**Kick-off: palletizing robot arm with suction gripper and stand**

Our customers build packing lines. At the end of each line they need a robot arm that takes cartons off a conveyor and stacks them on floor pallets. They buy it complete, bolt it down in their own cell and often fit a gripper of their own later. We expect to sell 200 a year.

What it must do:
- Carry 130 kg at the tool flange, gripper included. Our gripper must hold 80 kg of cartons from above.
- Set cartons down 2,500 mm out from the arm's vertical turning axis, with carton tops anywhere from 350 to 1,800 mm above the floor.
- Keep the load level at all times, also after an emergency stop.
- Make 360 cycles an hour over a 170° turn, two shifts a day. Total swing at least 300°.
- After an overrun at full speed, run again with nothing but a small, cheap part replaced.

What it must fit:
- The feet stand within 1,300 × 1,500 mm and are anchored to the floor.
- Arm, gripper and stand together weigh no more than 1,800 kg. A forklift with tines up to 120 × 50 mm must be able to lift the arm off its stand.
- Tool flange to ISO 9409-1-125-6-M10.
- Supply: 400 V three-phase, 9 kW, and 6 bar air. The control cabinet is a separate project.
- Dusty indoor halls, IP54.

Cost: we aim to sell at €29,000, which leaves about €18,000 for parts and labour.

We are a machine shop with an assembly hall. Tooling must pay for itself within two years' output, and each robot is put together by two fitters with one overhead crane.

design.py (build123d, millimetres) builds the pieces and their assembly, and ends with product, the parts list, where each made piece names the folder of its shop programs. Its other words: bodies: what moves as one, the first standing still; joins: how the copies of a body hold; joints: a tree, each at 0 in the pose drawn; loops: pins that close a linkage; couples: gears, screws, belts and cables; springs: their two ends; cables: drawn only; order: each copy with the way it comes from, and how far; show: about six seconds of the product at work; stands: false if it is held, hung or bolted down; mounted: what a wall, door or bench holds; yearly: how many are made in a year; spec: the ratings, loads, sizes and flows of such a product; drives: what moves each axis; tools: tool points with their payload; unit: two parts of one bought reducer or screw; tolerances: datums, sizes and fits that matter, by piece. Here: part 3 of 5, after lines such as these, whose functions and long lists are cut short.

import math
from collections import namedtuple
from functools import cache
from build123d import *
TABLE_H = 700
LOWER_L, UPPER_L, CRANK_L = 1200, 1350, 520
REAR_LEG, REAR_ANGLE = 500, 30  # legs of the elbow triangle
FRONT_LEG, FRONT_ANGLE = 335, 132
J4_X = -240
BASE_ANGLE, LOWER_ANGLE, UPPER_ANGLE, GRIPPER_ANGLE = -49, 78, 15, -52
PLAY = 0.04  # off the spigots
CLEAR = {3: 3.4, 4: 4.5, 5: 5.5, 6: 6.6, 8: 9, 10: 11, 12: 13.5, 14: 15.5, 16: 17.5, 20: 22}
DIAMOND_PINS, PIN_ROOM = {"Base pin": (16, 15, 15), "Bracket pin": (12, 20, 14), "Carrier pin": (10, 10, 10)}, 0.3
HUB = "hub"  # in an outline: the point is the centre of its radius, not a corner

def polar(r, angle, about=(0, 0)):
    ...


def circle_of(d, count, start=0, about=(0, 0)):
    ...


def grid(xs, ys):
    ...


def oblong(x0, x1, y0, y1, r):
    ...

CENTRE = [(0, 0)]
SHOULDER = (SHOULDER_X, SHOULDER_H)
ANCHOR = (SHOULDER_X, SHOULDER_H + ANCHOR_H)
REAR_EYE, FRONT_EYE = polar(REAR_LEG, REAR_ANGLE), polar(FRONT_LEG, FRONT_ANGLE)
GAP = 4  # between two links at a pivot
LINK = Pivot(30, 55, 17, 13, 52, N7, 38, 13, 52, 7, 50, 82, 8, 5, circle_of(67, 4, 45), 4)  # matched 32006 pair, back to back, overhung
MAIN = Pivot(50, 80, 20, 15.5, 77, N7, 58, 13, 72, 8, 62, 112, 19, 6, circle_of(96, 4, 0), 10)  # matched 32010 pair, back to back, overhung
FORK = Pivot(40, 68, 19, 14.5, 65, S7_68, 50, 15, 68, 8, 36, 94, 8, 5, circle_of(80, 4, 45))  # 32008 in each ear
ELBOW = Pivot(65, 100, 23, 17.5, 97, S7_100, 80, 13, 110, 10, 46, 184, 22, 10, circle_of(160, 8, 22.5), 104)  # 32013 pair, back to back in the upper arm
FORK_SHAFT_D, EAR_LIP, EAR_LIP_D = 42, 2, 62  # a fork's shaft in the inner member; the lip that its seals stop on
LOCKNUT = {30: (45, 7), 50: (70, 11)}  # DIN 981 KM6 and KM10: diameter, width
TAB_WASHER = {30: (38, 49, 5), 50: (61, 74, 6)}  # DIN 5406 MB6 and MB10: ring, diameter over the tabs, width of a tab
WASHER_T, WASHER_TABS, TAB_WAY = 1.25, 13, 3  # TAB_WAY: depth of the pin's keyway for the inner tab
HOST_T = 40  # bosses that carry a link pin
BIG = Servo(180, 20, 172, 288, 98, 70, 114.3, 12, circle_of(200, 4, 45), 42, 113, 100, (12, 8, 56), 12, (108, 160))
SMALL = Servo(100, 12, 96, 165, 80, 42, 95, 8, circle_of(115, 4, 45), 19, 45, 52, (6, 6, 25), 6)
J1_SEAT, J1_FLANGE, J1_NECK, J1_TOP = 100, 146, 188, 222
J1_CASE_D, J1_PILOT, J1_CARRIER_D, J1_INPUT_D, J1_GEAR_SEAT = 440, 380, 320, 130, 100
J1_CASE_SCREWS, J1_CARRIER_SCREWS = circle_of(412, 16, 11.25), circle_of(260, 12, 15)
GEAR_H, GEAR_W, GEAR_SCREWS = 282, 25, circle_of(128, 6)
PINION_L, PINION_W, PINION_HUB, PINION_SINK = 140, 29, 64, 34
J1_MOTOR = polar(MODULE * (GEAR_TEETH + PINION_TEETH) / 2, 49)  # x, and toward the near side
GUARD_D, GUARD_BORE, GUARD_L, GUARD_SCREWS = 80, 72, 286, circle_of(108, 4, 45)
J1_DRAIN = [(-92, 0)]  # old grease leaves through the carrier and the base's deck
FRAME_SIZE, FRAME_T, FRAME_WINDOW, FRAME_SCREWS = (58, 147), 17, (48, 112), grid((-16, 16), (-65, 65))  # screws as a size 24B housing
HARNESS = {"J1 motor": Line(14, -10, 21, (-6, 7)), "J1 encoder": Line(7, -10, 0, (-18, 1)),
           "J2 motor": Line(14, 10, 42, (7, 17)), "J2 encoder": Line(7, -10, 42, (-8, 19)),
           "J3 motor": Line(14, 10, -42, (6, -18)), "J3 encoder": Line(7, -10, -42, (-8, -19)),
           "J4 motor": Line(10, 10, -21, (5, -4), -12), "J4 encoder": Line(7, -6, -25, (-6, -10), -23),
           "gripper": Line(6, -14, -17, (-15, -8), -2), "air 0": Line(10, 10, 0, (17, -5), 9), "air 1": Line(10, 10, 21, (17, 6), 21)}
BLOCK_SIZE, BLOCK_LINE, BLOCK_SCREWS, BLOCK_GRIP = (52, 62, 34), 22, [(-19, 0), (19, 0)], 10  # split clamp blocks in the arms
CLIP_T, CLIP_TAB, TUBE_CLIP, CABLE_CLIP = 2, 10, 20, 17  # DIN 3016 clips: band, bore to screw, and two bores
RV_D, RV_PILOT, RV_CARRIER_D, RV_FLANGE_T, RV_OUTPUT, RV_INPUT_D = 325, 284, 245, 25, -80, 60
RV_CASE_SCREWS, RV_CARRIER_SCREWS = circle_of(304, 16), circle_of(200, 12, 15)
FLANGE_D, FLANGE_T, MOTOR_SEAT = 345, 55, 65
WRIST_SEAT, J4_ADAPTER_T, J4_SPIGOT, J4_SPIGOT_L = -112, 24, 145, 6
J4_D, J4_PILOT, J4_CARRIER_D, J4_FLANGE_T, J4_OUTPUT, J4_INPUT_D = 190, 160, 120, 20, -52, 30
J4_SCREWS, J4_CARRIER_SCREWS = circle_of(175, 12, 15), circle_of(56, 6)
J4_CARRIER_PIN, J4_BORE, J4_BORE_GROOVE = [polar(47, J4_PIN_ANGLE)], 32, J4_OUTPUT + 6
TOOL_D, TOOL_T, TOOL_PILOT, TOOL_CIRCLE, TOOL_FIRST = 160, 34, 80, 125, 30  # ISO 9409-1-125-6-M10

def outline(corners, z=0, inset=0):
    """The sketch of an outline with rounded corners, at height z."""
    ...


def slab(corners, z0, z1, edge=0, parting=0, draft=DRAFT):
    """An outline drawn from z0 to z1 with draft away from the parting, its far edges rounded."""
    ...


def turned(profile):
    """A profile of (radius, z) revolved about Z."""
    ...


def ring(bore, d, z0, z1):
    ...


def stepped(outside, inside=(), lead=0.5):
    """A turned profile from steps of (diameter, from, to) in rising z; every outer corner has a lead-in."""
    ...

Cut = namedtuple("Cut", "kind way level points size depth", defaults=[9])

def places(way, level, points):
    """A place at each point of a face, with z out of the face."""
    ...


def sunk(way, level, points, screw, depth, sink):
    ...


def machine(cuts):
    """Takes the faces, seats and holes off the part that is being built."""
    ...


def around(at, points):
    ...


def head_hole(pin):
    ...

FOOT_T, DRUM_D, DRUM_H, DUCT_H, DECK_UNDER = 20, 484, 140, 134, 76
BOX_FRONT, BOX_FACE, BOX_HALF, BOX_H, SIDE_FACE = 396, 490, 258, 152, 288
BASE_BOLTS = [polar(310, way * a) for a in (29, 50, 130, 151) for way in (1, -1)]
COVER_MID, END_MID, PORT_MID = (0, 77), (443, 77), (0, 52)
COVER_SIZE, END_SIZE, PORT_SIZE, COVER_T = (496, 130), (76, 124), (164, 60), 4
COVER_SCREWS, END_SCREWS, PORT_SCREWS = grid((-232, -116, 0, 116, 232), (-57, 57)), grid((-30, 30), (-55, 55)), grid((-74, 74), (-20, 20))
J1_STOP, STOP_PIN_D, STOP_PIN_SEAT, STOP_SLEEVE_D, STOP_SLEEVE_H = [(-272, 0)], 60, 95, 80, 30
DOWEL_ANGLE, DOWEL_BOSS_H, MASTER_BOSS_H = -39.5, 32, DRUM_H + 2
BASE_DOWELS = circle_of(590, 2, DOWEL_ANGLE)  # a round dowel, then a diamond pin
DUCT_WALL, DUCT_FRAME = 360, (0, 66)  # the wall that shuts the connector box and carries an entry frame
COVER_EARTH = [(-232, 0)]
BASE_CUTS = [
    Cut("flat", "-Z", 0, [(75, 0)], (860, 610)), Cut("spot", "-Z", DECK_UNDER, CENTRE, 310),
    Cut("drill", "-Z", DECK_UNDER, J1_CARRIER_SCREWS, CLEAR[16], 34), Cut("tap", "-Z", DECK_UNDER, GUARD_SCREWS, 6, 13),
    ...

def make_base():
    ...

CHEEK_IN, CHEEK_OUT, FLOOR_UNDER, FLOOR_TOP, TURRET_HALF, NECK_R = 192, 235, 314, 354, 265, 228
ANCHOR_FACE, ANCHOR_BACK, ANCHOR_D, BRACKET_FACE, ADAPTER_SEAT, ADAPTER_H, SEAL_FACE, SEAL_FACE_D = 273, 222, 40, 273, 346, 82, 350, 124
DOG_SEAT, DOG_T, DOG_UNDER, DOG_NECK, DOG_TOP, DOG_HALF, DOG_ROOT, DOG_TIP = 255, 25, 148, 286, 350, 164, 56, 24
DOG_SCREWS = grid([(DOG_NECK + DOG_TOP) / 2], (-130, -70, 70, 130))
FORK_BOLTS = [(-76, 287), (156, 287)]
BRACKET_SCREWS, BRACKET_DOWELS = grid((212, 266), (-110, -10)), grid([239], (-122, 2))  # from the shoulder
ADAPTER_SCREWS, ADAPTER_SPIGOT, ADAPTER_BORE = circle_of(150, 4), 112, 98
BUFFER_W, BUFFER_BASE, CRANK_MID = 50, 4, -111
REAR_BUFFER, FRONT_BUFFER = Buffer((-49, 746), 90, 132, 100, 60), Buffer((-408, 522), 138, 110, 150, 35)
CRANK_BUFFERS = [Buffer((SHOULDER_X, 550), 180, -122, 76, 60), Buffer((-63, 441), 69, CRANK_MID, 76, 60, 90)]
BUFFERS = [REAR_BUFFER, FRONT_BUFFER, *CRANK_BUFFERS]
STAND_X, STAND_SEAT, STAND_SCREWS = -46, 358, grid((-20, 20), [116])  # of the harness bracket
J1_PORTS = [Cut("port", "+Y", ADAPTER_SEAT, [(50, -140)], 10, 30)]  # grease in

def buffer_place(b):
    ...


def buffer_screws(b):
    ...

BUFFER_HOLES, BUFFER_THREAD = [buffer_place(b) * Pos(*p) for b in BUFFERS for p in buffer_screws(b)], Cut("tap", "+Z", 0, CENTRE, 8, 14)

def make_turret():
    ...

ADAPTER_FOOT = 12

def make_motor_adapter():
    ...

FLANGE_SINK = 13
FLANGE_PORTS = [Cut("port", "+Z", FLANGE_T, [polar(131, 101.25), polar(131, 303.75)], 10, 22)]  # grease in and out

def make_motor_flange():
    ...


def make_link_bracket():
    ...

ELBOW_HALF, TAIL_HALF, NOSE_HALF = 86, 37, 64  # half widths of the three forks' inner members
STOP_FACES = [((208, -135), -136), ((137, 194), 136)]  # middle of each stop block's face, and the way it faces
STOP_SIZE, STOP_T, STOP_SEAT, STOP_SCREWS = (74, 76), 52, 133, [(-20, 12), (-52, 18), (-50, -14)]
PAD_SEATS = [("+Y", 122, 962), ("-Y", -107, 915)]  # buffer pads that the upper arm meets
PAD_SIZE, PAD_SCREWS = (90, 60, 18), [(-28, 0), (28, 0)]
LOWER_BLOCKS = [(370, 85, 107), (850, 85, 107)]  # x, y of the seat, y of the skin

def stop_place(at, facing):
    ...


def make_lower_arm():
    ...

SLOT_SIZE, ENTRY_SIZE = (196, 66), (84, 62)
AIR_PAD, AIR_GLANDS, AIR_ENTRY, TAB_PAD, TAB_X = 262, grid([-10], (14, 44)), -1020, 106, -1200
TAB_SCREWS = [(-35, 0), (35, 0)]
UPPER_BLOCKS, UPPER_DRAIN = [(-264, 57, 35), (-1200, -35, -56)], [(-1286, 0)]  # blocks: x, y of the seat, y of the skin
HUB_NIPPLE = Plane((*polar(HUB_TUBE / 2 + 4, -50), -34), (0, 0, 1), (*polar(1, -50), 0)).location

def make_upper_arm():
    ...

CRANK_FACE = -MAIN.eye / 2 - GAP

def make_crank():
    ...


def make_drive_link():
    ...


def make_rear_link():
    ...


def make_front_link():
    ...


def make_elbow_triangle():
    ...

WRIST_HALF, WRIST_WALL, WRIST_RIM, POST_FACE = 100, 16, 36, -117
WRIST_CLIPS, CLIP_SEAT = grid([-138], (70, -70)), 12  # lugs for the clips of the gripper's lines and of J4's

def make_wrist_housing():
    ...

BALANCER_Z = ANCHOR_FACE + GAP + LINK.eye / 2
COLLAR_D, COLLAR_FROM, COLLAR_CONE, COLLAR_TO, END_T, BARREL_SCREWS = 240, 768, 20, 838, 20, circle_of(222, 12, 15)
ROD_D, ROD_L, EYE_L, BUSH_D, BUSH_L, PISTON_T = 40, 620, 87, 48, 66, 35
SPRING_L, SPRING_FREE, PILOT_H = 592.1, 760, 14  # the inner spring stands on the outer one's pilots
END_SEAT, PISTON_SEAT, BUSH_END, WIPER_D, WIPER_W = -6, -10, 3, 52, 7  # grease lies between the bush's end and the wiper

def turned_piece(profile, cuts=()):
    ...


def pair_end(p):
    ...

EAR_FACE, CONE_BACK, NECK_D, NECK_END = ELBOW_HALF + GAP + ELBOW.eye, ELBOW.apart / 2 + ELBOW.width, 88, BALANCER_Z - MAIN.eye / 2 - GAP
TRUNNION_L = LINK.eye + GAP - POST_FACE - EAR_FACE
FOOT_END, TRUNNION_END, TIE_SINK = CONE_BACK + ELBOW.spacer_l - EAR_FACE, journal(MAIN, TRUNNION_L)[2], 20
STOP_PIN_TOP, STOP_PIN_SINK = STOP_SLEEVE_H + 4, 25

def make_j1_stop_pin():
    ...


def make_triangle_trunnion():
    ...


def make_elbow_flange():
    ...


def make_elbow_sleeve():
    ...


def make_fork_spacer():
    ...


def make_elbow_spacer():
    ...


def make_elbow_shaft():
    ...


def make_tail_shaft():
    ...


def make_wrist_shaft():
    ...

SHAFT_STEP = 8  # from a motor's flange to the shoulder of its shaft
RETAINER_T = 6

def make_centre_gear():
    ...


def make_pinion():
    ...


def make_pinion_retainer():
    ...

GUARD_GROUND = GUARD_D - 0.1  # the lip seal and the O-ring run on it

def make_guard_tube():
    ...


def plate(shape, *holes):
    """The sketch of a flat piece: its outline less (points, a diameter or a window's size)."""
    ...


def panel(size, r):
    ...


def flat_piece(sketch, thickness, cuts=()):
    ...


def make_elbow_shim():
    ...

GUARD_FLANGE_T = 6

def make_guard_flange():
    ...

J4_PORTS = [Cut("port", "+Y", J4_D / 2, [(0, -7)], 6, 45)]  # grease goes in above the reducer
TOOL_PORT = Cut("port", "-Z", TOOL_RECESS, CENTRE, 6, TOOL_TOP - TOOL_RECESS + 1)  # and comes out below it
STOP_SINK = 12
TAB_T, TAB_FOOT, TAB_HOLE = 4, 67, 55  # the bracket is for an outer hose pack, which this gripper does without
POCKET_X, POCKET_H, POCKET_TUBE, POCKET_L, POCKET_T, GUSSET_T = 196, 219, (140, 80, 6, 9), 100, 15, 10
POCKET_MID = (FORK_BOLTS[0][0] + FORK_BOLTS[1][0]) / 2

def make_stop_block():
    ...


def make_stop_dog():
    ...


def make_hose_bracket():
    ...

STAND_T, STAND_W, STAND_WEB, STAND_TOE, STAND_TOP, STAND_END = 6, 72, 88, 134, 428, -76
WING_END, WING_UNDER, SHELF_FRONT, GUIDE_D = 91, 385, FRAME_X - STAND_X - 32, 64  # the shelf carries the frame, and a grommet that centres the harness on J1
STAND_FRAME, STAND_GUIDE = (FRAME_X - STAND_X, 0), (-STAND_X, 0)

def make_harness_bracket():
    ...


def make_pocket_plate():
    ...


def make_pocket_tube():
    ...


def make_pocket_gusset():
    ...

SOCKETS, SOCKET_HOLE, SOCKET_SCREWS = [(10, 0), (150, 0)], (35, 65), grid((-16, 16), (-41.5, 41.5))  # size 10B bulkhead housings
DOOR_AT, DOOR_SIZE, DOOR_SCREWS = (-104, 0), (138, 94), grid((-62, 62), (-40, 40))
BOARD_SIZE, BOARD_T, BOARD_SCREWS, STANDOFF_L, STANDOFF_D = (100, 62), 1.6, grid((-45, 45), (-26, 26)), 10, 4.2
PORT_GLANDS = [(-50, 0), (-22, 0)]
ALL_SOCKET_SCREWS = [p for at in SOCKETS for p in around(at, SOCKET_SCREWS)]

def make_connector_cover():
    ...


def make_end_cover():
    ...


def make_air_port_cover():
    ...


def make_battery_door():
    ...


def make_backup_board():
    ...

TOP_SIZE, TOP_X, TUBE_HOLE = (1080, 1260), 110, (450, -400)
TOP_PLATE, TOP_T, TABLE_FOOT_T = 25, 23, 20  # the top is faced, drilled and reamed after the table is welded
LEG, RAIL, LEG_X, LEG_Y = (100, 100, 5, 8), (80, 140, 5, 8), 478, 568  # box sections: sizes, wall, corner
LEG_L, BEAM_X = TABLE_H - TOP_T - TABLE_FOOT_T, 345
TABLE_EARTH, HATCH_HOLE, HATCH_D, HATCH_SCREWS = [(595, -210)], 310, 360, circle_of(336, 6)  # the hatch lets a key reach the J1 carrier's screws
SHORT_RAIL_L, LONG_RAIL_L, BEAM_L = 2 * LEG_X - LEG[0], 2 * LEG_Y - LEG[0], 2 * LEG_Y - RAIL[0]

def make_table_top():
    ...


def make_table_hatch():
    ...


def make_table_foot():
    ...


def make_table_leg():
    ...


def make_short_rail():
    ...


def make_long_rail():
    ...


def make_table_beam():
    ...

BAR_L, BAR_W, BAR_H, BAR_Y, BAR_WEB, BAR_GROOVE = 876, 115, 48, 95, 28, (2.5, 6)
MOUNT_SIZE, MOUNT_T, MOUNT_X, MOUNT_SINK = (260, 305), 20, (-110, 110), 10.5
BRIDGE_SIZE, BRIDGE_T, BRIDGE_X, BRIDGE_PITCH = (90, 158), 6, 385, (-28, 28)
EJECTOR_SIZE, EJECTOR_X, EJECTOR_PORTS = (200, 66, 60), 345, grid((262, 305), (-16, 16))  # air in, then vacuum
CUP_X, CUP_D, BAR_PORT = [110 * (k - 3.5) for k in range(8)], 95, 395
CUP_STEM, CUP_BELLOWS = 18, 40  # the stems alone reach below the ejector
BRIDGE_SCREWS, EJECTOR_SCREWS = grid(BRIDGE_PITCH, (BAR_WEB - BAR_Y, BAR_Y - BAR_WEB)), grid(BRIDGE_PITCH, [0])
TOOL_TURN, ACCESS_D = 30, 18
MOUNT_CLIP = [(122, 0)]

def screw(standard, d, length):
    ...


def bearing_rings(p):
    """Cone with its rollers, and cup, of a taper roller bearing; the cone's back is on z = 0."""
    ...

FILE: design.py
def pair_rings(p):
    """The rings between the cones and between the cups of a matched pair, ground by its maker for the preload."""
    return ring(p.bore + 0.1, p.bore + 7, 0, p.apart), ring(p.outer - 8, p.outer - 0.1, 0, p.apart)


def lip_seal(bore, d, width):
    a, b = bore / 2, d / 2
    return turned([(a + 1, 0), (b, 0), (b, width), (b - 2, width), (b - 2, 2), (a + 2.5, 2), (a + 2, width - 1), (a, width - 1), (a, width - 3)])


NUT_SLOT = 2


def locknut(bore):
    (d, width), (face, _, slot) = LOCKNUT[bore], TAB_WASHER[bore]
    with BuildPart() as nut:
        add(turned([(bore / 2, 0), (face / 2, 0), (d / 2, 2.5), (d / 2, width), (bore / 2, width)]))
        with PolarLocations(d / 2, 4):
            Box(2 * NUT_SLOT, slot + 0.2, 3 * width, mode=Mode.SUBTRACT)
    return nut.part


def tab_washer(bore):
    """Its inner tab lies in the pin's keyway, and one outer tab is bent into a slot of the nut. The others are drawn flat"""
    (face, d, tab), (nut_d, nut_w) = TAB_WASHER[bore], LOCKNUT[bore]
    bent, outward = nut_d / 2 - NUT_SLOT + 0.1, (Align.MIN, Align.CENTER)
    with BuildPart() as washer:
        with BuildSketch():
            Circle(face / 2)
            with PolarLocations(0, WASHER_TABS - 1, 360 / WASHER_TABS, 360 - 360 / WASHER_TABS):
                Rectangle(d / 2, tab, align=outward)
            Rectangle(bent + WASHER_T, tab, align=outward)
            Circle(bore / 2 + 0.1, mode=Mode.SUBTRACT)
            with Locations((bore / 2 - TAB_WAY + 0.5, 0)):
                Rectangle(TAB_WAY + 1, tab, align=outward)
        extrude(amount=WASHER_T)
        with Locations((bent, 0)):
            Box(WASHER_T, tab, 0.7 * nut_w, align=(*outward, Align.MIN))
    return washer.part


def o_ring(bore, cord):
    return Solid.make_torus((bore + cord) / 2, cord / 2)


LUG_T, LUG_END = 1, (20, 0, 3)


def earth_lug():
    """A ring terminal on z = 0; its wire leaves along x."""
    with BuildPart() as lug:
        extrude(plate(outline([(0, 0, 5.5, HUB), (12, 0, 2.5, HUB)]), (CENTRE, 6.5)), LUG_T, dir=(0, 0, 1))
        with Locations(Pos(*LUG_END) * Rot(0, -90, 0)):
            add(ring(0, 5.6, 0, 9))
    return lug.part


def entry_grommet():
    """An edge strip round the opening in the upper arm's sloping roof."""
    with BuildPart() as strip:
        with BuildSketch():
            SlotOverall(*ENTRY_SIZE)
            SlotOverall(ENTRY_SIZE[0] - 4, ENTRY_SIZE[1] - 4, mode=Mode.SUBTRACT)
        extrude(amount=30, both=True)
        Box(110, 70, 15, rotation=(0, -9.5, 0), mode=Mode.INTERSECT)
    return strip.part


def servo_rooms(m):
    """Rotor, brake and encoder inside a servo: (diameter, from, to)."""
    return (m.rotor_d, 0.14 * m.length, 0.66 * m.length), (0.7 * m.body, 0.76 * m.length, 0.94 * m.length), (0.7 * m.cap_d, m.length + 4, m.length + 0.7 * m.cap_l)


def plug_places(m):
    """Power and encoder sockets, z out of each, y toward the motor's rear."""
    return [Pos(0, -m.body / 2 - m.flange_t, 0.72 * m.length) * Rot(90, 0, 0), Pos(0, -m.cap_d / 2 - 6, m.length + 0.6 * m.cap_l) * Rot(90, 0, 0)]

def servo_stator(m):
    (rotor_d, rotor_from, rotor_to), brake, encoder = servo_rooms(m)
    with BuildPart() as stator:
        with BuildSketch():
            Rectangle(m.flange, m.flange)
            Circle(0.66 * m.flange, mode=Mode.INTERSECT)
        extrude(amount=m.flange_t)
        for z0, z1, side in ((m.flange_t, 0.8 * m.length, m.body - 2), (0.8 * m.length, m.length, m.body)):
            with BuildSketch(Plane.XY.offset(z0)):
                Rectangle(side, side)
                Circle(0.59 * side, mode=Mode.INTERSECT)
                with Locations(m.screws):
                    Circle(1.2 * m.screw, mode=Mode.SUBTRACT)
            extrude(amount=z1 - z0)
        add(turned(stepped([(m.cap_d, m.length - 4, m.length + m.cap_l)], lead=4)))
        add(turned(stepped([(m.pilot - PLAY, -4, 1)])))
        for points, z, d in ((circle_of(1.04 * m.body, 4, 58), m.length, m.screw - 2), (circle_of(m.cap_d - 15, 8, 22.5), m.length + m.cap_l, 5)):
            with BuildSketch(Plane.XY.offset(z)):  # heads of the tie screws and of the encoder cap's screws
                with Locations(points):
                    Circle(d / 2)
                    RegularPolygon(d / 4, 6, mode=Mode.SUBTRACT)
            extrude(amount=0.4 * d)
        for place, side in zip(plug_places(m), (0.32 * m.body, 26)):
            with Locations(place):
                Box(side, side, m.flange_t + 2, align=(Align.CENTER, Align.CENTER, Align.MAX))
        for z in m.eyebolts:  # DIN 580 M8
            with Locations(Pos(0, 1 - m.body / 2, z) * Rot(90, 0, 0)):
                add(turned([(0, -1), (10, -1), (10, 4), (6, 7), (0, 7)]))
                with Locations(Pos(0, 0, 19) * Rot(0, 90, 0)):
                    Torus(14, 4)
        add([ring(0, rotor_d + 2, rotor_from - 0.1, rotor_to + 0.1), ring(0, *brake), ring(0, *encoder)], mode=Mode.SUBTRACT)
        add(ring(0, m.shaft + 8.1, -4, encoder[1]), mode=Mode.SUBTRACT)
        machine([Cut("drill", "+Z", m.flange_t, m.screws, CLEAR[m.screw], m.flange_t)])
    return stator.part


def servo_key(m):
    w, h, length = m.key
    with BuildPart() as key:
        with BuildSketch(Plane.YZ.offset(m.shaft / 2 - 0.625 * h)):
            with Locations((0, 6 + length / 2 - m.shaft_l)):
                SlotOverall(length, w, rotation=90)
        extrude(amount=h)
    return key.part


def servo_rotor(m):
    rotor, _, encoder = servo_rooms(m)
    with BuildPart() as shaft:
        add(turned(stepped([(m.shaft, -m.shaft_l, -SHAFT_STEP), (m.shaft + 8, -SHAFT_STEP, rotor[1]), rotor, (m.shaft + 8, rotor[2], encoder[2] - 4)])))
        add(servo_key(m), mode=Mode.SUBTRACT)
        machine(rotor_cuts(m))
    return shaft.part


def rotor_cuts(m):
    return [Cut("tap", "-Z", -m.shaft_l, CENTRE, m.draw, 2 * m.draw + 2)]


def input_gear(m, d, end):
    """A reducer's input gear, keyed over the motor's shaft; its teeth are not drawn."""
    with BuildPart() as gear:
        add(turned(stepped([(d, -m.shaft_l - end, -SHAFT_STEP)], [(CLEAR[m.draw], -m.shaft_l - end, -m.shaft_l - 1), (m.shaft + 0.02, -m.shaft_l - 1, -SHAFT_STEP)])))
        with Locations((0, 0, -m.shaft_l)):
            Box(m.shaft / 2 + 0.42 * m.key[1], m.key[0], m.shaft_l, align=(Align.MIN, Align.CENTER, Align.MIN), mode=Mode.SUBTRACT)
    return gear.part


def angle_plug(d):
    """A keyed right-angle plug on z = 0; its cable leaves along -y, from plug_end()."""
    with BuildPart() as plug:
        add(turned(stepped([(1.15 * d, 0, 0.5 * d), (d, 0.5 * d, 1.8 * d)], lead=0.08 * d)))
        with Locations(Pos(0, 0, 1.25 * d) * Rot(90, 0, 0)):
            add(turned(stepped([(0.8 * d, 0, 1.1 * d), (0.95 * d, 1.1 * d, 1.6 * d)], lead=0.05 * d)))
    return plug.part


def plug_end(d, out=0):
    return (0, -1.6 * d - out, 1.25 * d)


BIG_PLUG, SMALL_PLUG, ENCODER_TURNS, J4_PLUG_TURNS = 38, 18, (-90, 90, -90), (0, 45)
J1_CASE_CUTS = [Cut("drill", "+Z", J1_NECK, J1_CASE_SCREWS, CLEAR[12], J1_NECK - J1_FLANGE)]
J1_CARRIER_CUTS = [Cut("tap", "-Z", J1_SEAT, J1_CARRIER_SCREWS, 16, 30), Cut("bore", "-Z", J1_SEAT, J1_DRAIN, 10, 52), Cut("bore", "+X", -60, [(0, 145)], 8, 32)]
J1_INPUT_CUTS = [Cut("tap", "+Z", GEAR_H, GEAR_SCREWS, 8, 17)]
RV_CASE_CUTS = [Cut("drill", "+Z", RV_FLANGE_T, RV_CASE_SCREWS, CLEAR[12], RV_FLANGE_T)]
RV_CARRIER_TOP, RV_CARRIER_SINK = 30, 17
RV_CARRIER_CUTS = sunk("+Z", RV_CARRIER_TOP, RV_CARRIER_SCREWS, 16, RV_CARRIER_TOP - RV_OUTPUT, RV_CARRIER_SINK)
J4_CASE_CUTS = [Cut("drill", "+Z", 0, J4_SCREWS, CLEAR[8], J4_FLANGE_T)]
J4_CARRIER_CUTS = [Cut("tap", "-Z", J4_OUTPUT, J4_CARRIER_SCREWS, 14, 27), Cut("pin", "-Z", J4_OUTPUT, J4_CARRIER_PIN, *head_hole("Carrier pin"))]
J1_GROOVE, RV_GROOVE, J4_GROOVE, CORD = 205, 31, 4.5, 3  # O-rings on the cases' pilots
GUARD_GROOVE, RV_FACE_RING, DRAIN_RING = 120, 225, 15  # O-rings of the carriers: round the guard tube, and the bores of those in the output faces


def pilot(d, z0, groove, z1):
    return [(d - PLAY, z0, groove - 2), (d - 1.6 * CORD, groove - 2, groove + 2), (d - PLAY, groove + 2, z1)]


def face_groove(bore, face, at=CENTRE):
    return Cut("spigot", "-Z", face + 0.8 * CORD, at, (bore - 1, bore + 7), CORD)


def races(d, z0, z1, play=0):
    """The two main bearings between a reducer's case and its carrier."""
    return [(d + play, z0, z0 + 15 + play / 2), (d - 10 + play, z0 + 15 + play / 2, z1 - 15 - play / 2), (d + play, z1 - 15 - play / 2, z1)]


def reducer(outside, d, z0, z1, bore, case_cuts, carrier_cuts):
    inside = races(d, z0, z1, 0.1)
    inside = [(inside[0][0], outside[0][1], inside[0][2]), inside[1], (*inside[2][:2], outside[-1][2])]
    return turned_piece(stepped(outside, inside), case_cuts), turned_piece(stepped(races(d, z0, z1), bore), carrier_cuts)


def j1_reducer():
    case = [(360, J1_SEAT + 10, J1_FLANGE), (J1_CASE_D, J1_FLANGE, J1_NECK), *pilot(J1_PILOT, J1_NECK, J1_GROOVE, J1_TOP)]
    bore = [(GUARD_D + 0.2, J1_SEAT, GUARD_GROOVE - 2), (GUARD_D + 1.6 * CORD, GUARD_GROOVE - 2, GUARD_GROOVE + 2), (GUARD_D + 0.2, GUARD_GROOVE + 2, 140),
            (J1_INPUT_D + 10.1, 140, 160.05), (J1_INPUT_D + 0.1, 160.05, J1_TOP)]
    sleeve = stepped([(J1_INPUT_D + 10, 140.05, 160), (J1_INPUT_D, 160, GEAR_H - 24), (148, GEAR_H - 24, GEAR_H), (J1_GEAR_SEAT - PLAY, GEAR_H, GEAR_H + 20)], [(86, 140.05, GEAR_H + 20)])
    drained = [*J1_CARRIER_CUTS, face_groove(DRAIN_RING, J1_SEAT, J1_DRAIN)]
    return *reducer(case, J1_CARRIER_D - PLAY, J1_SEAT, J1_TOP, bore, J1_CASE_CUTS, drained), turned_piece(sleeve, J1_INPUT_CUTS)


def shoulder_reducer():
    case = [(RV_PILOT - PLAY, RV_OUTPUT + 10, 0), (RV_D, 0, RV_FLANGE_T), *pilot(RV_PILOT, RV_FLANGE_T, RV_GROOVE, 36)]
    return reducer(case, RV_CARRIER_D - PLAY, RV_OUTPUT, RV_CARRIER_TOP, [(RV_INPUT_D + 1, RV_OUTPUT, RV_CARRIER_TOP)], RV_CASE_CUTS,
                   [*RV_CARRIER_CUTS, face_groove(RV_FACE_RING, RV_OUTPUT)])


def j4_reducer():
    case = [(158, J4_OUTPUT + 3, -J4_FLANGE_T), (J4_D, -J4_FLANGE_T, 0), *pilot(J4_PILOT, 0, J4_GROOVE, 9)]
    bore = [(J4_BORE, J4_OUTPUT, J4_BORE_GROOVE - 2), (J4_BORE + 1.6 * CORD, J4_BORE_GROOVE - 2, J4_BORE_GROOVE + 2), (J4_BORE, J4_BORE_GROOVE + 2, 7)]
    return reducer(case, J4_CARRIER_D, J4_OUTPUT, 7, bore, J4_CASE_CUTS, J4_CARRIER_CUTS)


def buffer_pad():
    with BuildPart() as pad:
        add(slab(oblong(-PAD_SIZE[0] / 2, PAD_SIZE[0] / 2, -PAD_SIZE[1] / 2, PAD_SIZE[1] / 2, 10), 0, PAD_SIZE[2], 5, draft=8))
        machine(sunk("+Z", PAD_SIZE[2], PAD_SCREWS, 8, PAD_SIZE[2], 11))
    return pad.part


def fitting(thread, flats, high, bore):
    """A push-in fitting or gland on z = 0."""
    with BuildPart() as body:
        add(turned(stepped([(thread, -8, 0), (flats - 2, 0, high)])))
        with BuildSketch():
            RegularPolygon(flats / 2, 6, major_radius=False)
        extrude(amount=0.4 * high)
        add(ring(0, bore, -8, high), mode=Mode.SUBTRACT)
    return body.part


def air_elbow():
    """A bulkhead elbow on z = 0; its tube leaves along -x."""
    with BuildPart() as elbow:
        add(turned(stepped([(16, -14, 0), (22, 0, 6), (18, 6, 32)], lead=1)))
        with Locations(Pos(0, 0, 21) * Rot(0, -90, 0)):
            add(turned(stepped([(16, 0, 22), (18, 22, 26)])))
    return elbow.part


EJECTOR_CUTS = [Cut("tap", "+Z", 0, around((BRIDGE_X, 0), EJECTOR_SCREWS), 8, 16), Cut("tap", "+Z", 0, EJECTOR_PORTS, 12, 10)]


def vacuum_ejector():
    with BuildPart() as body:
        with Locations((EJECTOR_X, 0)):
            Box(*EJECTOR_SIZE, align=(Align.CENTER, Align.CENTER, Align.MAX))
        fillet(body.edges().filter_by(Axis.X), 5)
        machine(EJECTOR_CUTS)
    return body.part


def suction_cup():
    r = CUP_D / 2
    folds = [(14, 0), (r - 3, 7), (r - 3, 10), (r - 13, 15), (r - 2, 21), (r - 2, 24), (r - 13, 30), (r, CUP_BELLOWS)]
    bellows = [(x, -CUP_STEM - drop) for x, drop in folds]
    return turned([(3, 8), (6, 8), (6, 0), (11, 0), (11, -CUP_STEM), *bellows, *[(x - 4, z) for x, z in bellows[:1:-1]], (3, -CUP_STEM - 5)])


def entry_frame():
    """Its halves and slit inserts open, so that each line is laid or changed with its plugs on."""
    return flat_piece(plate(panel(FRAME_SIZE, 6), (FRAME_SCREWS, CLEAR[5]), *[([(line.row, -line.slot)], line.d + 0.2) for line in HARNESS.values()]), FRAME_T)


BLOCK_CUTS = [Cut("tap", "-Z", 0, BLOCK_SCREWS, 6, 12)]


def clamp_block():
    """On z = 0, its lines along x. It is shut round them outside the arm, drawn in with them and screwed from outside."""
    with BuildPart() as block:
        Box(*BLOCK_SIZE, align=(Align.CENTER, Align.CENTER, Align.MIN))
        machine([*BLOCK_CUTS, *[Cut("bore", "+X", BLOCK_SIZE[0] / 2, [(-line.lane, BLOCK_LINE)], line.d + 0.2, BLOCK_SIZE[0]) for line in HARNESS.values() if line.lane]])
    return block.part


def clip_eye(d):
    """The middle of a clip's loop, from its screw; the lines run along x."""
    return Pos(0, d / 2 + CLIP_TAB, d / 2 + CLIP_T)


def p_clip(d):
    _, y, z = clip_eye(d).position
    with BuildPart() as clip:
        with BuildSketch(Plane.YZ):
            with Locations((-7, 0)):
                Rectangle(y + 7, CLIP_T, align=Align.MIN)
            with Locations((y, z)):
                Circle(z)
                Circle(d / 2 + 0.2, mode=Mode.SUBTRACT)
        extrude(amount=7.5, both=True)
        machine([Cut("drill", "+Z", CLIP_T, CENTRE, CLEAR[6], CLIP_T)])
    return clip.part


def diamond_pin(d, shank, head):
    """A dowel whose head bears on two lands only: beside a spigot or a round dowel it sets the angle, and leaves their distance free"""
    with BuildPart() as pin:
        add(turned(stepped([(d + 0.02, -shank, 0), (d - 0.03, 0, head)], lead=0.1 * d)))
        with BuildSketch():
            Circle(d)
            Polygon((0.4 * d, 0), (0, 0.65 * d), (-0.4 * d, 0), (0, -0.65 * d), mode=Mode.SUBTRACT)
        extrude(amount=head, mode=Mode.SUBTRACT)
    return pin.part


def cable_tie():
    with BuildPart() as tie:
        add(ring(20, 23.6, -3.8, 3.8))
        with Locations((14.5, 0)):
            Box(8, 11, 12)
    return tie.part


def grease_nipple(d):
    """DIN 3405 A, with a funnel."""
    with BuildPart() as nipple:
        with BuildSketch():
            RegularPolygon((d + 1) / 2, 6, major_radius=False)
        extrude(amount=3)
        add(ring(0, d, 1 - d, 0))
        add(turned([(0, 1), (2.5, 3), (0, 3)]), mode=Mode.SUBTRACT)
    return nipple.part


def bulkhead_socket():
    with BuildPart() as housing:
        extrude(plate(panel((43, 93), 4), (SOCKET_SCREWS, CLEAR[4])), 4, dir=(0, 0, 1))
        extrude(panel((43, 73), 5), 28)
        extrude(panel((34, 64), 3), -14)
    return housing.part


def connector_hood():
    with BuildPart() as hood:
        add(slab(oblong(-21.5, 21.5, -36.5, 36.5, 9), 0, 66, 5, draft=2))
        add(turned(stepped([(28, 60, 74), (38, 74, 98)], lead=2)))
        with Locations((0, 0, 10)):
            Box(51, 46, 14)  # locking lever
    return hood.part


def board_standoff():
    with BuildPart() as standoff:
        add(ring(3, STANDOFF_D, 0, STANDOFF_L))
    return standoff.part


def stop_buffer(b):
    with BuildPart() as rail:
        with BuildSketch(Plane.YZ):
            Trapezoid(BUFFER_W, b.high, 88, align=(Align.CENTER, Align.MIN))
            fillet(vertices().group_by(Axis.Y)[-1], 3)
        extrude(amount=b.long / 2, both=True)
        machine(sunk("+Z", b.high, buffer_screws(b), 8, b.high, b.high - BUFFER_BASE))
    return rail.part


GROMMET = stepped([(18, -2, 0), (16, 0, COVER_T), (21, COVER_T, COVER_T + 2)], [(10.4, -2, COVER_T + 2)])
TUBE_GROMMET = stepped([(GUARD_D, -3, 0), (GUARD_BORE, 0, 10)], [(GUARD_BORE - 3, -3, 10)])
GUIDE_GROMMET = stepped([(GUIDE_D + 8, -STAND_T - 3, -STAND_T), (GUIDE_D, -STAND_T, 0), (GUIDE_D + 8, 0, 3)], [(GUIDE_D - 6, -STAND_T - 3, 3)], 1)
FITTING_H = 18


# ---------------------------------------------------------------- where the links stand
def side_frame(at, angle=0, near=0):
    """A link's place: at (x, height above the table), turned by angle in the arm's plane, moved toward the near side."""
    return Pos(at[0], -near, TABLE_H + at[1]) * Rot(90, 0, 0) * Rot(0, 0, angle)


ELBOW_AT = polar(LOWER_L, LOWER_ANGLE, SHOULDER)
WRIST_AT = polar(-UPPER_L, UPPER_ANGLE, ELBOW_AT)
BALANCER_L = math.dist(ELBOW_AT, ANCHOR)
TRIANGLE_Z = -(EAR_FACE + TRUNNION_L + GAP + HOST_T / 2)
LINK_STEP = HOST_T / 2 + GAP + LINK.eye / 2
at_table = Pos(0, 0, TABLE_H)
at_base = at_table * Rot(0, 0, BASE_ANGLE)
at_turret = side_frame((0, 0))
at_lower = side_frame(SHOULDER, LOWER_ANGLE)
at_crank = side_frame(SHOULDER, UPPER_ANGLE)
at_upper = side_frame(ELBOW_AT, UPPER_ANGLE)
at_drive = side_frame(polar(CRANK_L, UPPER_ANGLE, SHOULDER), LOWER_ANGLE)
at_bracket = side_frame(SHOULDER, 0, -BRACKET_FACE - HOST_T / 2)
at_rear = side_frame(polar(REAR_LEG, REAR_ANGLE, SHOULDER), LOWER_ANGLE, TRIANGLE_Z - LINK_STEP)
at_triangle = side_frame(ELBOW_AT, 0, TRIANGLE_Z)
at_front = side_frame(polar(FRONT_LEG, FRONT_ANGLE, WRIST_AT), UPPER_ANGLE, TRIANGLE_Z + LINK_STEP)
at_wrist = side_frame(WRIST_AT)
at_head = side_frame(ELBOW_AT, math.degrees(math.atan2(ANCHOR[1] - ELBOW_AT[1], ANCHOR[0] - ELBOW_AT[0])), BALANCER_Z)
at_barrel = at_head * Rot(0, 90, 0)
at_adapter = at_turret * Pos(J1_MOTOR[0], ADAPTER_SEAT, J1_MOTOR[1])
at_cheeks = [side_frame(SHOULDER, 0, CHEEK_OUT), side_frame(SHOULDER, 0, -CHEEK_OUT) * Rot(0, 180, 0)]
FLIP = Rot(0, 180, 0)


def up(z):
    return Pos(0, 0, z)


def spread(frames, points, z=0, flip=False):
    """A place at each point of each frame, at height z; flipped, it looks along -z."""
    return [f * Pos(*p, z) * (FLIP if flip else Pos()) for f in (frames if isinstance(frames, list) else [frames]) for p in points]


def ports(frame, cuts, sunk_by=0.5):
    return [frame * f * up(-sunk_by) for cut in cuts if cut.kind == "port" for f in places(cut.way, cut.level, cut.points)]


def hoops(frame, *spots):
    """Places that a bundle of lines passes, from (x, y, z, heading): z along the bundle, x level and to its right."""
    ways = [(frame * Pos(*spot[3:])).position - frame.position for spot in spots]
    return [Plane((frame * Pos(*spot[:3])).position, way.cross(Vector(0, 0, 1)), way).location for spot, way in zip(spots, ways)]


at_j1_motor = Pos(J1_MOTOR[0], -J1_MOTOR[1], TABLE_H + ADAPTER_SEAT + ADAPTER_H)
at_pinion = at_j1_motor * up(-SHAFT_STEP - PINION_L) * Rot(0, 0, BASE_ANGLE)
at_motors = [at_j1_motor * Rot(0, 0, -90), *[f * up(MOTOR_SEAT) for f in at_cheeks]]
at_rotors = [at_j1_motor * Rot(0, 0, BASE_ANGLE), *at_motors[1:]]
at_carriers = [at_cheeks[0] * Rot(0, 0, LOWER_ANGLE), at_cheeks[1] * Rot(0, 0, -UPPER_ANGLE)]
at_pockets = [at_turret * Pos(POCKET_MID, 0, TURRET_HALF), at_turret * Pos(POCKET_MID, 0, -TURRET_HALF) * FLIP]
at_pocket_tubes = [f * Rot(0, 90, 0) for f in spread(at_pockets, grid((-POCKET_X, POCKET_X), [POCKET_H]), POCKET_T + POCKET_TUBE[0] / 2)]
at_j4 = Pos(WRIST_AT[0] + J4_X, 0, TABLE_H + WRIST_AT[1] + WRIST_SEAT)
at_j4_motor, at_j4_case = at_j4 * up(J4_SPIGOT_L) * Rot(0, 0, 90), at_j4 * up(-J4_ADAPTER_T)
at_power_plugs = [f * plug_places(BIG)[0] for f in at_motors]
at_encoder_plugs = [f * plug_places(BIG)[1] * Rot(0, 0, turn) for f, turn in zip(at_motors, ENCODER_TURNS)]
at_j4_plugs = [at_j4_motor * f * Rot(0, 0, turn) for f, turn in zip(plug_places(SMALL), J4_PLUG_TURNS)]
at_j4_carrier = at_j4_case * Rot(0, 0, GRIPPER_ANGLE + TOOL_TURN)
at_tool = at_j4_carrier * up(J4_OUTPUT - TOOL_T)
at_gripper = at_tool * up(-MOUNT_T) * Rot(0, 0, -TOOL_TURN)
at_bars = [at_gripper * Pos(0, y, -BAR_H / 2) for y in (-BAR_Y, BAR_Y)]
at_bar_ends = [f * places(way, x, CENTRE)[0] for f in at_bars for way, x in (("+X", BAR_L / 2), ("-X", -BAR_L / 2))]
at_rod_eye = at_head * Pos(BALANCER_L, 0)
at_rod = at_barrel * up(BALANCER_L - EYE_L - ROD_L)
at_end_plate = at_barrel * up(COLLAR_TO)
at_springs = [at_end_plate * up(END_SEAT - step) * FLIP for step in (PILOT_H, 0)]  # inner, outer
at_buffers = [at_turret * buffer_place(b) for b in BUFFERS]
at_stops = [at_lower * stop_place(*face) for face in STOP_FACES]
at_pads = [at_lower * places(way, y, [(x, 0)])[0] for way, y, x in PAD_SEATS]
at_air_elbows = [at_upper * f for f in places("+Y", AIR_PAD, AIR_GLANDS)]
at_cover = at_base * places("+X", BOX_FACE, [COVER_MID])[0]
at_ends = [at_base * places(way, y, [END_MID])[0] for way, y in (("-Y", -BOX_HALF), ("+Y", BOX_HALF))]
at_port = at_base * places("-Y", -SIDE_FACE, [PORT_MID])[0]
at_door = at_cover * Pos(*DOOR_AT, COVER_T)
at_board = at_door * up(COVER_T - STANDOFF_L) * FLIP
at_hatch = at_base * up(-TOP_T) * FLIP
at_lugs = [at_cover * Pos(*COVER_EARTH[0], COVER_T) * Rot(0, 0, -90), at_base * Pos(*TABLE_EARTH[0]) * Rot(0, 0, 190)]
at_j1_ports = ports(at_turret, J1_PORTS) + ports(at_base, BASE_CUTS)
at_j4_ports = ports(at_j4, J4_PORTS) + ports(at_tool, [TOOL_PORT])
at_flange_ports = [ports(f, FLANGE_PORTS) for f in at_cheeks]
at_guard = at_base * up(DECK_UNDER - GUARD_FLANGE_T - 4)
at_j1_stop = at_base * Pos(*J1_STOP[0], DRUM_H)
at_anchor_back = at_turret * Pos(*ANCHOR, ANCHOR_BACK) * FLIP
at_stand = at_turret * Pos(STAND_X, 0)
at_frames = [at_base * Plane((DUCT_WALL + FRAME_T, *DUCT_FRAME), (0, 0, 1), (-1, 0, 0)).location, at_stand * places("+Y", STAND_TOP + FRAME_T, [STAND_FRAME])[0] * FLIP]
at_blocks = [*[at_lower * places("-Y", seat, [(x, 0)])[0] * Rot(0, 0, 180) for x, seat, _ in LOWER_BLOCKS],
             *[at_upper * places("+Y", seat, [(x, 0)])[0] for x, seat, _ in UPPER_BLOCKS]]
at_clip_seats = [*[at_wrist * f * Rot(0, 0, turn) for f, turn in zip(places("+Y", CLIP_SEAT, WRIST_CLIPS), (0, 180))],
                 at_gripper * Pos(*MOUNT_CLIP[0], MOUNT_T) * Rot(0, 0, 90)]
at_tube_clips, at_cable_clip = [at_clip_seats[0] * up(CLIP_T) * FLIP, at_clip_seats[2]], at_clip_seats[1] * up(CLIP_T) * FLIP
at_legs = spread(at_base * Pos(TOP_X, 0), grid((-LEG_X, LEG_X), (-LEG_Y, LEG_Y)), -TABLE_H)
at_rails = at_base * up(-TOP_T - RAIL[1] / 2)
at_air_run = hoops(at_upper, *[(x, y, 36, *polar(-1, slope), 0) for x, y, slope in (
    (-92, 302, -8), (-205, 294, 15), (-310, 260, 16), (-430, 232, 9), (-550, 220, 7), (-700, 196, 11), (-860, 162, 10))])
at_motor_leads = [hoops(at_turret, (-250, 506, 350 * s, -0.42, 0.7, 0.56 * s))[0] for s in (1, -1)]
at_j4_leads = hoops(at_cable_clip * clip_eye(CABLE_CLIP), (8, 0, 0, -1, 0, 0), (-8, 0, 0, -1, 0, 0))
at_window_run = [*hoops(at_tube_clips[0] * clip_eye(TUBE_CLIP), (-18, 0, 0, 1, 0, 0), (8, 0, 0, 1, 0, 0)), *hoops(at_wrist, (-208, -28, 100, -0.15, -0.45, 1))]
# The gripper's lines lie in a slack loop of 0.93 m from the window to a clip beside the flange: a whole turn of J4 winds 0.8 m round the reducer
at_gripper_loop = [*hoops(at_gripper, (180, -62, 165, 1, -0.3, -0.6), (290, -92, 112, 1, 0, -0.35), (400, 0, 86, 0.15, 1, -0.1), (385, 125, 70, -0.6, 1, -0.25),
                          (270, 160, 36, -1, -0.15, -0.12), (150, 115, 32, -1, -0.8, 0)),
                   *hoops(at_tube_clips[1] * clip_eye(TUBE_CLIP), (8, 0, 0, -1, 0, 0), (-8, 0, 0, -1, 0, 0)), *hoops(at_gripper, (148, -52, 36, 1, 0.1, 0.15))]
at_ties = [at_air_run[0], at_air_run[1], at_air_run[4], at_window_run[0], at_gripper_loop[1], at_gripper_loop[4]]

# Each pivot: its face, the body of its pin, the body of its eye, and the piece that has the eye
LINK_PIVOTS = [(at_bracket * Pos(*REAR_EYE, HOST_T / 2), "turret", "rear link", "Rear link-1"),
               (at_triangle * Pos(*REAR_EYE, -HOST_T / 2) * FLIP, "triangle", "rear link", "Rear link-1"),
               (at_triangle * Pos(*FRONT_EYE, HOST_T / 2), "triangle", "front link", "Front link-1"),
               (at_wrist * Pos(*FRONT_EYE, POST_FACE) * FLIP, "wrist", "front link", "Front link-1"),
               (at_rod_eye * up(-GAP - LINK.eye / 2), "turret", "rod", "Rod eye-1")]
MAIN_PIVOTS = [(at_drive * up(CRANK_FACE), "crank", "drive link", "Drive link-1"),
               (at_triangle * up(HOST_T / 2 + GAP) * FLIP, "lower arm", "triangle", "Elbow triangle-1"),
               (at_head * up(-GAP - MAIN.eye / 2), "lower arm", "barrel", "Balancer head-1")]
FORK_PIVOTS = [*[(at_upper * Pos(CRANK_L, 0) * side * up(TAIL_HALF), "drive link", "upper arm", "Upper arm-1") for side in (Pos(), FLIP)],
               *[(at_wrist * side * up(NOSE_HALF), "upper arm", "wrist", "Wrist housing-1") for side in (Pos(), FLIP)]]
ELBOW_PIVOTS = [(at_lower * Pos(LOWER_L, 0) * side * up(ELBOW_HALF), "lower arm", "upper arm", "Upper arm-1") for side in (Pos(), FLIP)]
at_link = [pivot[0] * Rot(0, 0, turn) for pivot, turn in zip(LINK_PIVOTS, (LOWER_ANGLE, -LOWER_ANGLE, UPPER_ANGLE, -UPPER_ANGLE, 0))]
at_main, at_fork, at_elbow = [[pivot[0] for pivot in pivots] for pivots in (MAIN_PIVOTS, FORK_PIVOTS, ELBOW_PIVOTS)]
at_main_pins = [at_main[0], at_elbow[1] * up(GAP + ELBOW.eye + TRUNNION_L), at_lower * Pos(LOWER_L, 0, NECK_END)]


def pairs(p, frames):
    """The two bearings of overhung pivots, their cones' backs outward: the load centres lie 46 apart in a 32010 pair, 31 in a 32006 pair."""
    return [f * place for f in frames for place in (up(p.spacer_l), up(pair_end(p)) * FLIP)]


def pivot_seals(p, frames, z):
    """Their lips point outward: they keep dirt out, and let old grease pass."""
    return each(spread(frames, CENTRE, z + p.seal_w, True), lip_seal(p.spacer_d, p.seal_d, p.seal_w))


def cap_screws(p, frames):
    return spread(frames, p.screws, GAP + p.eye + p.cap_t - p.screw)


SCREWS = {
    "Base bolt": ("ISO4762", 20, 40), "J1 carrier screw": ("ISO4762", 16, 50), "J1 case screw": ("ISO4762", 12, 65),
    "Gear screw": ("ISO4762", 8, 40), "Guard screw": ("ISO4762", 6, 16), "J1 stop screw": ("ISO4762", 10, 120),
    "Dog bolt": ("ISO4017", 20, 55), "Buffer screw": ("ISO4762", 8, 16),
    "Frame screw": ("ISO4762", 5, 25), "Harness bracket screw": ("ISO4762", 8, 20), "Block screw": ("ISO4762", 6, 20), "Clip screw": ("ISO4762", 6, 12),
    "Anchor screw": ("ISO4762", 12, 30), "Elbow tie screw": ("ISO4762", 16, 120),
    "Adapter screw": ("ISO4762", 10, 30), "Motor screw": ("ISO4762", 12, 35), "Draw screw": ("ISO4762", 12, 30),
    "Shoulder carrier screw": ("ISO4762", 16, 120), "Shoulder case screw": ("ISO4762", 12, 65), "Bracket screw": ("ISO4762", 16, 60),
    "Pocket bolt": ("ISO4017", 20, 40), "Stop block screw": ("ISO4762", 10, 60), "Pad screw": ("ISO4762", 8, 20),
    "Link cap screw": ("ISO4762", 5, 12), "Main cap screw": ("ISO4762", 6, 25), "Fork cap screw": ("ISO4762", 5, 12),
    "Elbow cap screw": ("ISO4762", 10, 30), "Hose bracket screw": ("ISO4762", 6, 12), "Barrel screw": ("ISO4762", 8, 25),
    "Piston screw": ("ISO4762", 20, 70), "J4 case screw": ("ISO4762", 8, 60), "J4 motor screw": ("ISO4762", 8, 25),
    "J4 draw screw": ("ISO4762", 6, 16), "Tool flange screw": ("ISO4762", 14, 35), "Gripper screw": ("ISO4762", 10, 25),
    "Bar screw": ("ISO4762", 8, 65), "Bridge screw": ("ISO4762", 8, 20), "Bar cap screw": ("ISO4762", 8, 20),
    "Cover screw": ("ISO7380", 5, 12), "Socket screw": ("ISO7380", 4, 8), "Door screw": ("ISO7380", 4, 8), "Board screw": ("ISO7380", 3, 6),
    "Hatch screw": ("ISO7380", 5, 12), "Earth screw": ("ISO4762", 6, 12), "Grease plug": ("ISO4026", 10, 10), "J4 grease plug": ("ISO4026", 6, 6)}
DOWELS = {"Base dowel": (16, 50), "Bracket dowel": (12, 40), "Tool dowel": (10, 20)}


def screws(name, spots):
    return [place * screw(*SCREWS[name]) for place in spots]


def dowels(name, spots):
    d, length = DOWELS[name]
    return each(spots, turned(stepped([(d, 0, length)], lead=0.1 * d)))


def each(spots, piece, z=0):
    return [place * up(z) * piece for place in spots]


if __name__ == "__main__":
    j1_case, j1_carrier, j1_input = j1_reducer()

    shoulder_case, shoulder_carrier = shoulder_reducer()
    j4_case, j4_carrier = j4_reducer()
    (link_cone, link_cup), (main_cone, main_cup), (fork_cone, fork_cup), (elbow_cone, elbow_cup) = map(bearing_rings, (LINK, MAIN, FORK, ELBOW))
    assembly = Compound(children=[
        at_base * up(-TOP_T) * make_table_top(),  # Table top-1
        *each(at_legs, make_table_foot()),  # Table foot
        *each(at_legs, make_table_leg(), TABLE_FOOT_T),  # Table leg
        *each([at_rails * Pos(TOP_X, y) * Rot(90, 90, 0) for y in (-LEG_Y, LEG_Y)], make_short_rail(), -SHORT_RAIL_L / 2),  # Short rail
        *each([at_rails * Pos(TOP_X + x, 0) * Rot(90, 0, 0) for x in (-LEG_X, LEG_X)], make_long_rail(), -LONG_RAIL_L / 2),  # Long rail
        at_rails * Pos(BEAM_X, BEAM_L / 2) * Rot(90, 0, 0) * make_table_beam(),  # Table beam-1
        at_hatch * make_table_hatch(),  # Table hatch-1
        *screws("Hatch screw", spread(at_hatch, HATCH_SCREWS, COVER_T)),  # Hatch screw
        at_base * make_base(),  # Base-1
        *screws("Base bolt", spread(at_base, BASE_BOLTS, FOOT_T)),  # Base bolt
        *dowels("Base dowel", spread(at_base, BASE_DOWELS[:1], DOWEL_BOSS_H, True)),  # Base dowel
        at_base * Pos(*BASE_DOWELS[1]) * Rot(0, 0, DOWEL_ANGLE) * diamond_pin(*DIAMOND_PINS["Base pin"]),  # Base pin-1
        at_j1_stop * make_j1_stop_pin(),  # J1 stop pin-1
        at_j1_stop * ring(STOP_PIN_D, STOP_SLEEVE_D, 0, STOP_SLEEVE_H),  # J1 stop buffer-1
        *screws("J1 stop screw", spread(at_j1_stop, CENTRE, STOP_PIN_TOP - STOP_PIN_SINK)),  # J1 stop screw
        at_cover * make_connector_cover(),  # Connector cover-1
        *each(at_ends, make_end_cover()),  # End cover
        at_port * make_air_port_cover(),  # Air port cover-1
        *screws("Cover screw", spread(at_cover, COVER_SCREWS, COVER_T) + spread(at_ends, END_SCREWS, COVER_T) + spread(at_port, PORT_SCREWS, COVER_T)),  # Cover screw
        *each(spread(at_port, PORT_GLANDS), turned(GROMMET)),  # Grommet
        *each(at_lugs, earth_lug()),  # Earth lug
        *screws("Earth screw", spread(at_lugs, CENTRE, LUG_T)),  # Earth screw
        *each(spread(at_cover, SOCKETS, COVER_T), bulkhead_socket()),  # Base socket
        *screws("Socket screw", spread(at_cover, ALL_SOCKET_SCREWS, COVER_T + 4)),  # Socket screw
        *each(spread(at_cover, SOCKETS, COVER_T + 28), connector_hood()),  # Connector hood
        at_door * make_battery_door(),  # Battery door-1
        *screws("Door screw", spread(at_door, DOOR_SCREWS, COVER_T)),  # Door screw
        *each(spread(at_door, BOARD_SCREWS, COVER_T, True), board_standoff()),  # Standoff
        at_board * make_backup_board(),  # Backup board-1
        *screws("Board screw", spread(at_board, BOARD_SCREWS, BOARD_T)),  # Board screw
        at_table * j1_case,  # J1 reducer case-1
        at_base * j1_carrier,  # J1 reducer carrier-1
        at_base * j1_input,  # J1 reducer input-1
        at_base * up(J1_GROOVE) * o_ring(J1_PILOT - 1.6 * CORD, CORD),  # J1 O-ring-1
        at_base * up(GUARD_GROOVE) * o_ring(GUARD_D - 0.4 * CORD, CORD),  # Guard O-ring-1
        at_base * Pos(*J1_DRAIN[0], J1_SEAT + 0.3 * CORD) * o_ring(DRAIN_RING, CORD),  # Drain O-ring-1
        *screws("J1 carrier screw", spread(at_base, J1_CARRIER_SCREWS, DECK_UNDER, True)),  # J1 carrier screw
        *screws("J1 case screw", spread(at_table, J1_CASE_SCREWS, J1_FLANGE, True)),  # J1 case screw
        at_base * up(GEAR_H) * make_centre_gear(),  # Centre gear-1
        *screws("Gear screw", spread(at_base, GEAR_SCREWS, GEAR_H + GEAR_W)),  # Gear screw
        at_guard * make_guard_tube(),  # Guard tube-1
        at_base * up(DECK_UNDER - GUARD_FLANGE_T) * make_guard_flange(),  # Guard flange-1
        *screws("Guard screw", spread(at_base, GUARD_SCREWS, DECK_UNDER - GUARD_FLANGE_T, True)),  # Guard screw
        at_base * up(ADAPTER_SEAT + 2) * FLIP * lip_seal(GUARD_GROUND, 100, 10),  # J1 lip seal-1
        *each([at_guard, at_guard * up(GUARD_L) * FLIP], turned(TUBE_GROMMET)),  # Tube grommet
        at_turret * make_turret(),  # Turret-1
        at_stand * make_harness_bracket(),  # Harness bracket-1
        *screws("Harness bracket screw", [at_stand * f for f in places("+Y", STAND_SEAT + STAND_T, STAND_SCREWS)]),  # Harness bracket screw
        *each(at_frames, entry_frame()),  # Entry frame
        *screws("Frame screw", spread(at_frames, FRAME_SCREWS, 0, True)),  # Frame screw
        at_table * up(STAND_TOP) * turned(GUIDE_GROMMET),  # Guide grommet-1
        *each(at_blocks, clamp_block()),  # Clamp block
        *screws("Block screw", spread(at_blocks, BLOCK_SCREWS, -BLOCK_GRIP, True)),  # Block screw
        *each(at_tube_clips, p_clip(TUBE_CLIP)),  # Tube clip
        at_cable_clip * p_clip(CABLE_CLIP),  # Cable clip-1
        *screws("Clip screw", spread(at_clip_seats, CENTRE, CLIP_T)),  # Clip screw
        *each(at_ties, cable_tie()),  # Tube tie
        *each(at_motor_leads, cable_tie()),  # Cable tie
        *each(at_pockets, make_pocket_plate()),  # Pocket plate
        *each(at_pocket_tubes, make_pocket_tube(), -POCKET_L / 2),  # Pocket tube
        *each([f * Rot(0, -90, 0) for f in spread(at_pockets, grid((-160, 160), [POCKET_H + 40]), POCKET_T)], make_pocket_gusset(), -GUSSET_T / 2),  # Pocket gusset
        *screws("Pocket bolt", spread(at_pockets, around((-POCKET_MID, 0), FORK_BOLTS), POCKET_T)),  # Pocket bolt
        at_buffers[0] * stop_buffer(REAR_BUFFER),  # Rear stop buffer-1
        at_buffers[1] * stop_buffer(FRONT_BUFFER),  # Front stop buffer-1
        *each(at_buffers[2:], stop_buffer(CRANK_BUFFERS[0])),  # Stop buffer
        *screws("Buffer screw", [at_turret * f * up(BUFFER_BASE) for f in BUFFER_HOLES]),  # Buffer screw
        at_turret * Pos(DOG_SEAT, 0) * Rot(0, 90, 0) * make_stop_dog(),  # Stop dog-1
        *screws("Dog bolt", [at_turret * f for f in places("+X", DOG_SEAT + DOG_T, DOG_SCREWS)]),  # Dog bolt
        at_adapter * make_motor_adapter(),  # Motor adapter-1
        *screws("Adapter screw", spread(at_j1_motor, ADAPTER_SCREWS, ADAPTER_FOOT - ADAPTER_H)),  # Adapter screw
        at_pinion * make_pinion(),  # Pinion-1
        *each([at_pinion * up(PINION_SINK - RETAINER_T), at_anchor_back], make_pinion_retainer()),  # Pinion retainer
        *each(at_motors, servo_stator(BIG)),  # Servo stator
        *each(at_rotors, servo_rotor(BIG)),  # Servo rotor
        *each(at_motors, ring(BIG.shaft + 8.1, *servo_rooms(BIG)[1])),  # Servo brake
        *each(at_motors, ring(BIG.shaft + 8.1, *servo_rooms(BIG)[2])),  # Servo encoder
        *each(at_rotors, servo_key(BIG)),  # Servo key
        *screws("Draw screw", spread(at_rotors, CENTRE, -BIG.shaft_l - 7, True)),  # Draw screw
        *screws("Motor screw", spread(at_motors, BIG.screws, BIG.flange_t)),  # Motor screw
        *each(at_power_plugs, angle_plug(BIG_PLUG)),  # Power plug
        *each(at_encoder_plugs, angle_plug(SMALL_PLUG)),  # Encoder plug
        *each(at_cheeks, shoulder_case),  # Shoulder reducer case
        *each(at_carriers, shoulder_carrier),  # Shoulder reducer carrier
        *each(at_motors[1:], input_gear(BIG, RV_INPUT_D, 7)),  # Shoulder reducer input
        *each(at_cheeks, o_ring(RV_PILOT - 1.6 * CORD, CORD), RV_GROOVE),  # Shoulder O-ring
        *each(at_carriers, o_ring(RV_FACE_RING, CORD), RV_OUTPUT + 0.3 * CORD),  # Shoulder face O-ring
        *screws("Shoulder carrier screw", spread(at_carriers, RV_CARRIER_SCREWS, RV_CARRIER_TOP - RV_CARRIER_SINK)),  # Shoulder carrier screw
        *each(at_cheeks, make_motor_flange()),  # Motor flange
        *each(spread(at_cheeks, CENTRE, MOTOR_SEAT - 13, True), lip_seal(RV_INPUT_D, 80, 8)),  # Shoulder lip seal
        *screws("Shoulder case screw", spread(at_cheeks, RV_CASE_SCREWS, FLANGE_T - FLANGE_SINK)),  # Shoulder case screw
        *screws("Grease plug", sum(at_flange_ports, at_j1_ports)),  # Grease plug
        at_bracket * make_link_bracket(),  # Link bracket-1
        *screws("Bracket screw", spread(at_bracket, BRACKET_SCREWS, -15, True)),  # Bracket screw
        *dowels("Bracket dowel", spread(at_bracket, BRACKET_DOWELS[:1])),  # Bracket dowel
        at_bracket * Pos(*BRACKET_DOWELS[1], HOST_T / 2) * FLIP * Rot(0, 0, 90) * diamond_pin(*DIAMOND_PINS["Bracket pin"]),  # Bracket pin-1
        at_lower * make_lower_arm(),  # Lower arm-1
        *each(at_stops, make_stop_block()),  # Stop block
        *screws("Stop block screw", spread(at_stops, STOP_SCREWS, STOP_T - STOP_SINK)),  # Stop block screw
        *each(at_pads, buffer_pad()),  # Buffer pad
        *screws("Pad screw", spread(at_pads, PAD_SCREWS, PAD_SIZE[2] - 11)),  # Pad screw
        at_crank * make_crank(),  # Crank-1
        at_drive * make_drive_link(),  # Drive link-1
        at_upper * make_upper_arm(),  # Upper arm-1
        at_upper * Pos(TAB_X, TAB_PAD, -TAB_HOLE) * make_hose_bracket(),  # Hose bracket-1
        *screws("Hose bracket screw", [at_upper * f for f in places("+Y", TAB_PAD + TAB_T, around((TAB_X, 0), TAB_SCREWS))]),  # Hose bracket screw
        *each(at_air_elbows, air_elbow()),  # Air elbow
        at_upper * places("+Y", 115.5, [(AIR_ENTRY, 0)])[0] * entry_grommet(),  # Entry grommet-1
        at_rear * make_rear_link(),  # Rear link-1
        at_triangle * make_elbow_triangle(),  # Elbow triangle-1
        at_front * make_front_link(),  # Front link-1
        at_wrist * make_wrist_housing(),  # Wrist housing-1
        at_lower * Pos(LOWER_L, 0) * make_elbow_shaft(),  # Elbow shaft-1
        at_lower * Pos(LOWER_L, 0) * make_elbow_sleeve(),  # Elbow sleeve-1
        *each(at_elbow, make_elbow_spacer(), CONE_BACK - ELBOW_HALF),  # Elbow spacer
        *each(at_elbow, lip_seal(ELBOW.spacer_d, ELBOW.seal_d, ELBOW.seal_w), -ELBOW.seal_w),  # Elbow seal
        *each(spread(at_elbow, CENTRE, CONE_BACK - ELBOW_HALF, True), elbow_cone),  # Elbow bearing cone
        *each(spread(at_elbow, CENTRE, CONE_BACK - ELBOW_HALF, True), elbow_cup),  # Elbow bearing cup
        *each(at_elbow, make_elbow_shim(), GAP + ELBOW.eye),  # Elbow shim
        at_elbow[0] * up(GAP + ELBOW.eye) * make_elbow_flange(),  # Elbow flange-1
        at_elbow[1] * up(GAP + ELBOW.eye) * make_triangle_trunnion(),  # Triangle trunnion-1
        *screws("Elbow cap screw", cap_screws(ELBOW, at_elbow)),  # Elbow cap screw
        *screws("Elbow tie screw", spread(at_elbow[1], CENTRE, GAP + ELBOW.eye + TRUNNION_END - TIE_SINK)),  # Elbow tie screw
        at_upper * HUB_NIPPLE * grease_nipple(6),  # Elbow grease nipple-1
        at_upper * Pos(CRANK_L, 0) * make_tail_shaft(),  # Tail shaft-1
        at_wrist * make_wrist_shaft(),  # Wrist shaft-1
        *each(at_fork[1::2], make_fork_spacer()),  # Fork spacer
        *pivot_seals(FORK, at_fork, GAP + EAR_LIP),  # Fork seal
        *each(at_fork, fork_cone, FORK.spacer_l),  # Fork bearing cone
        *each(at_fork, fork_cup, FORK.spacer_l),  # Fork bearing cup
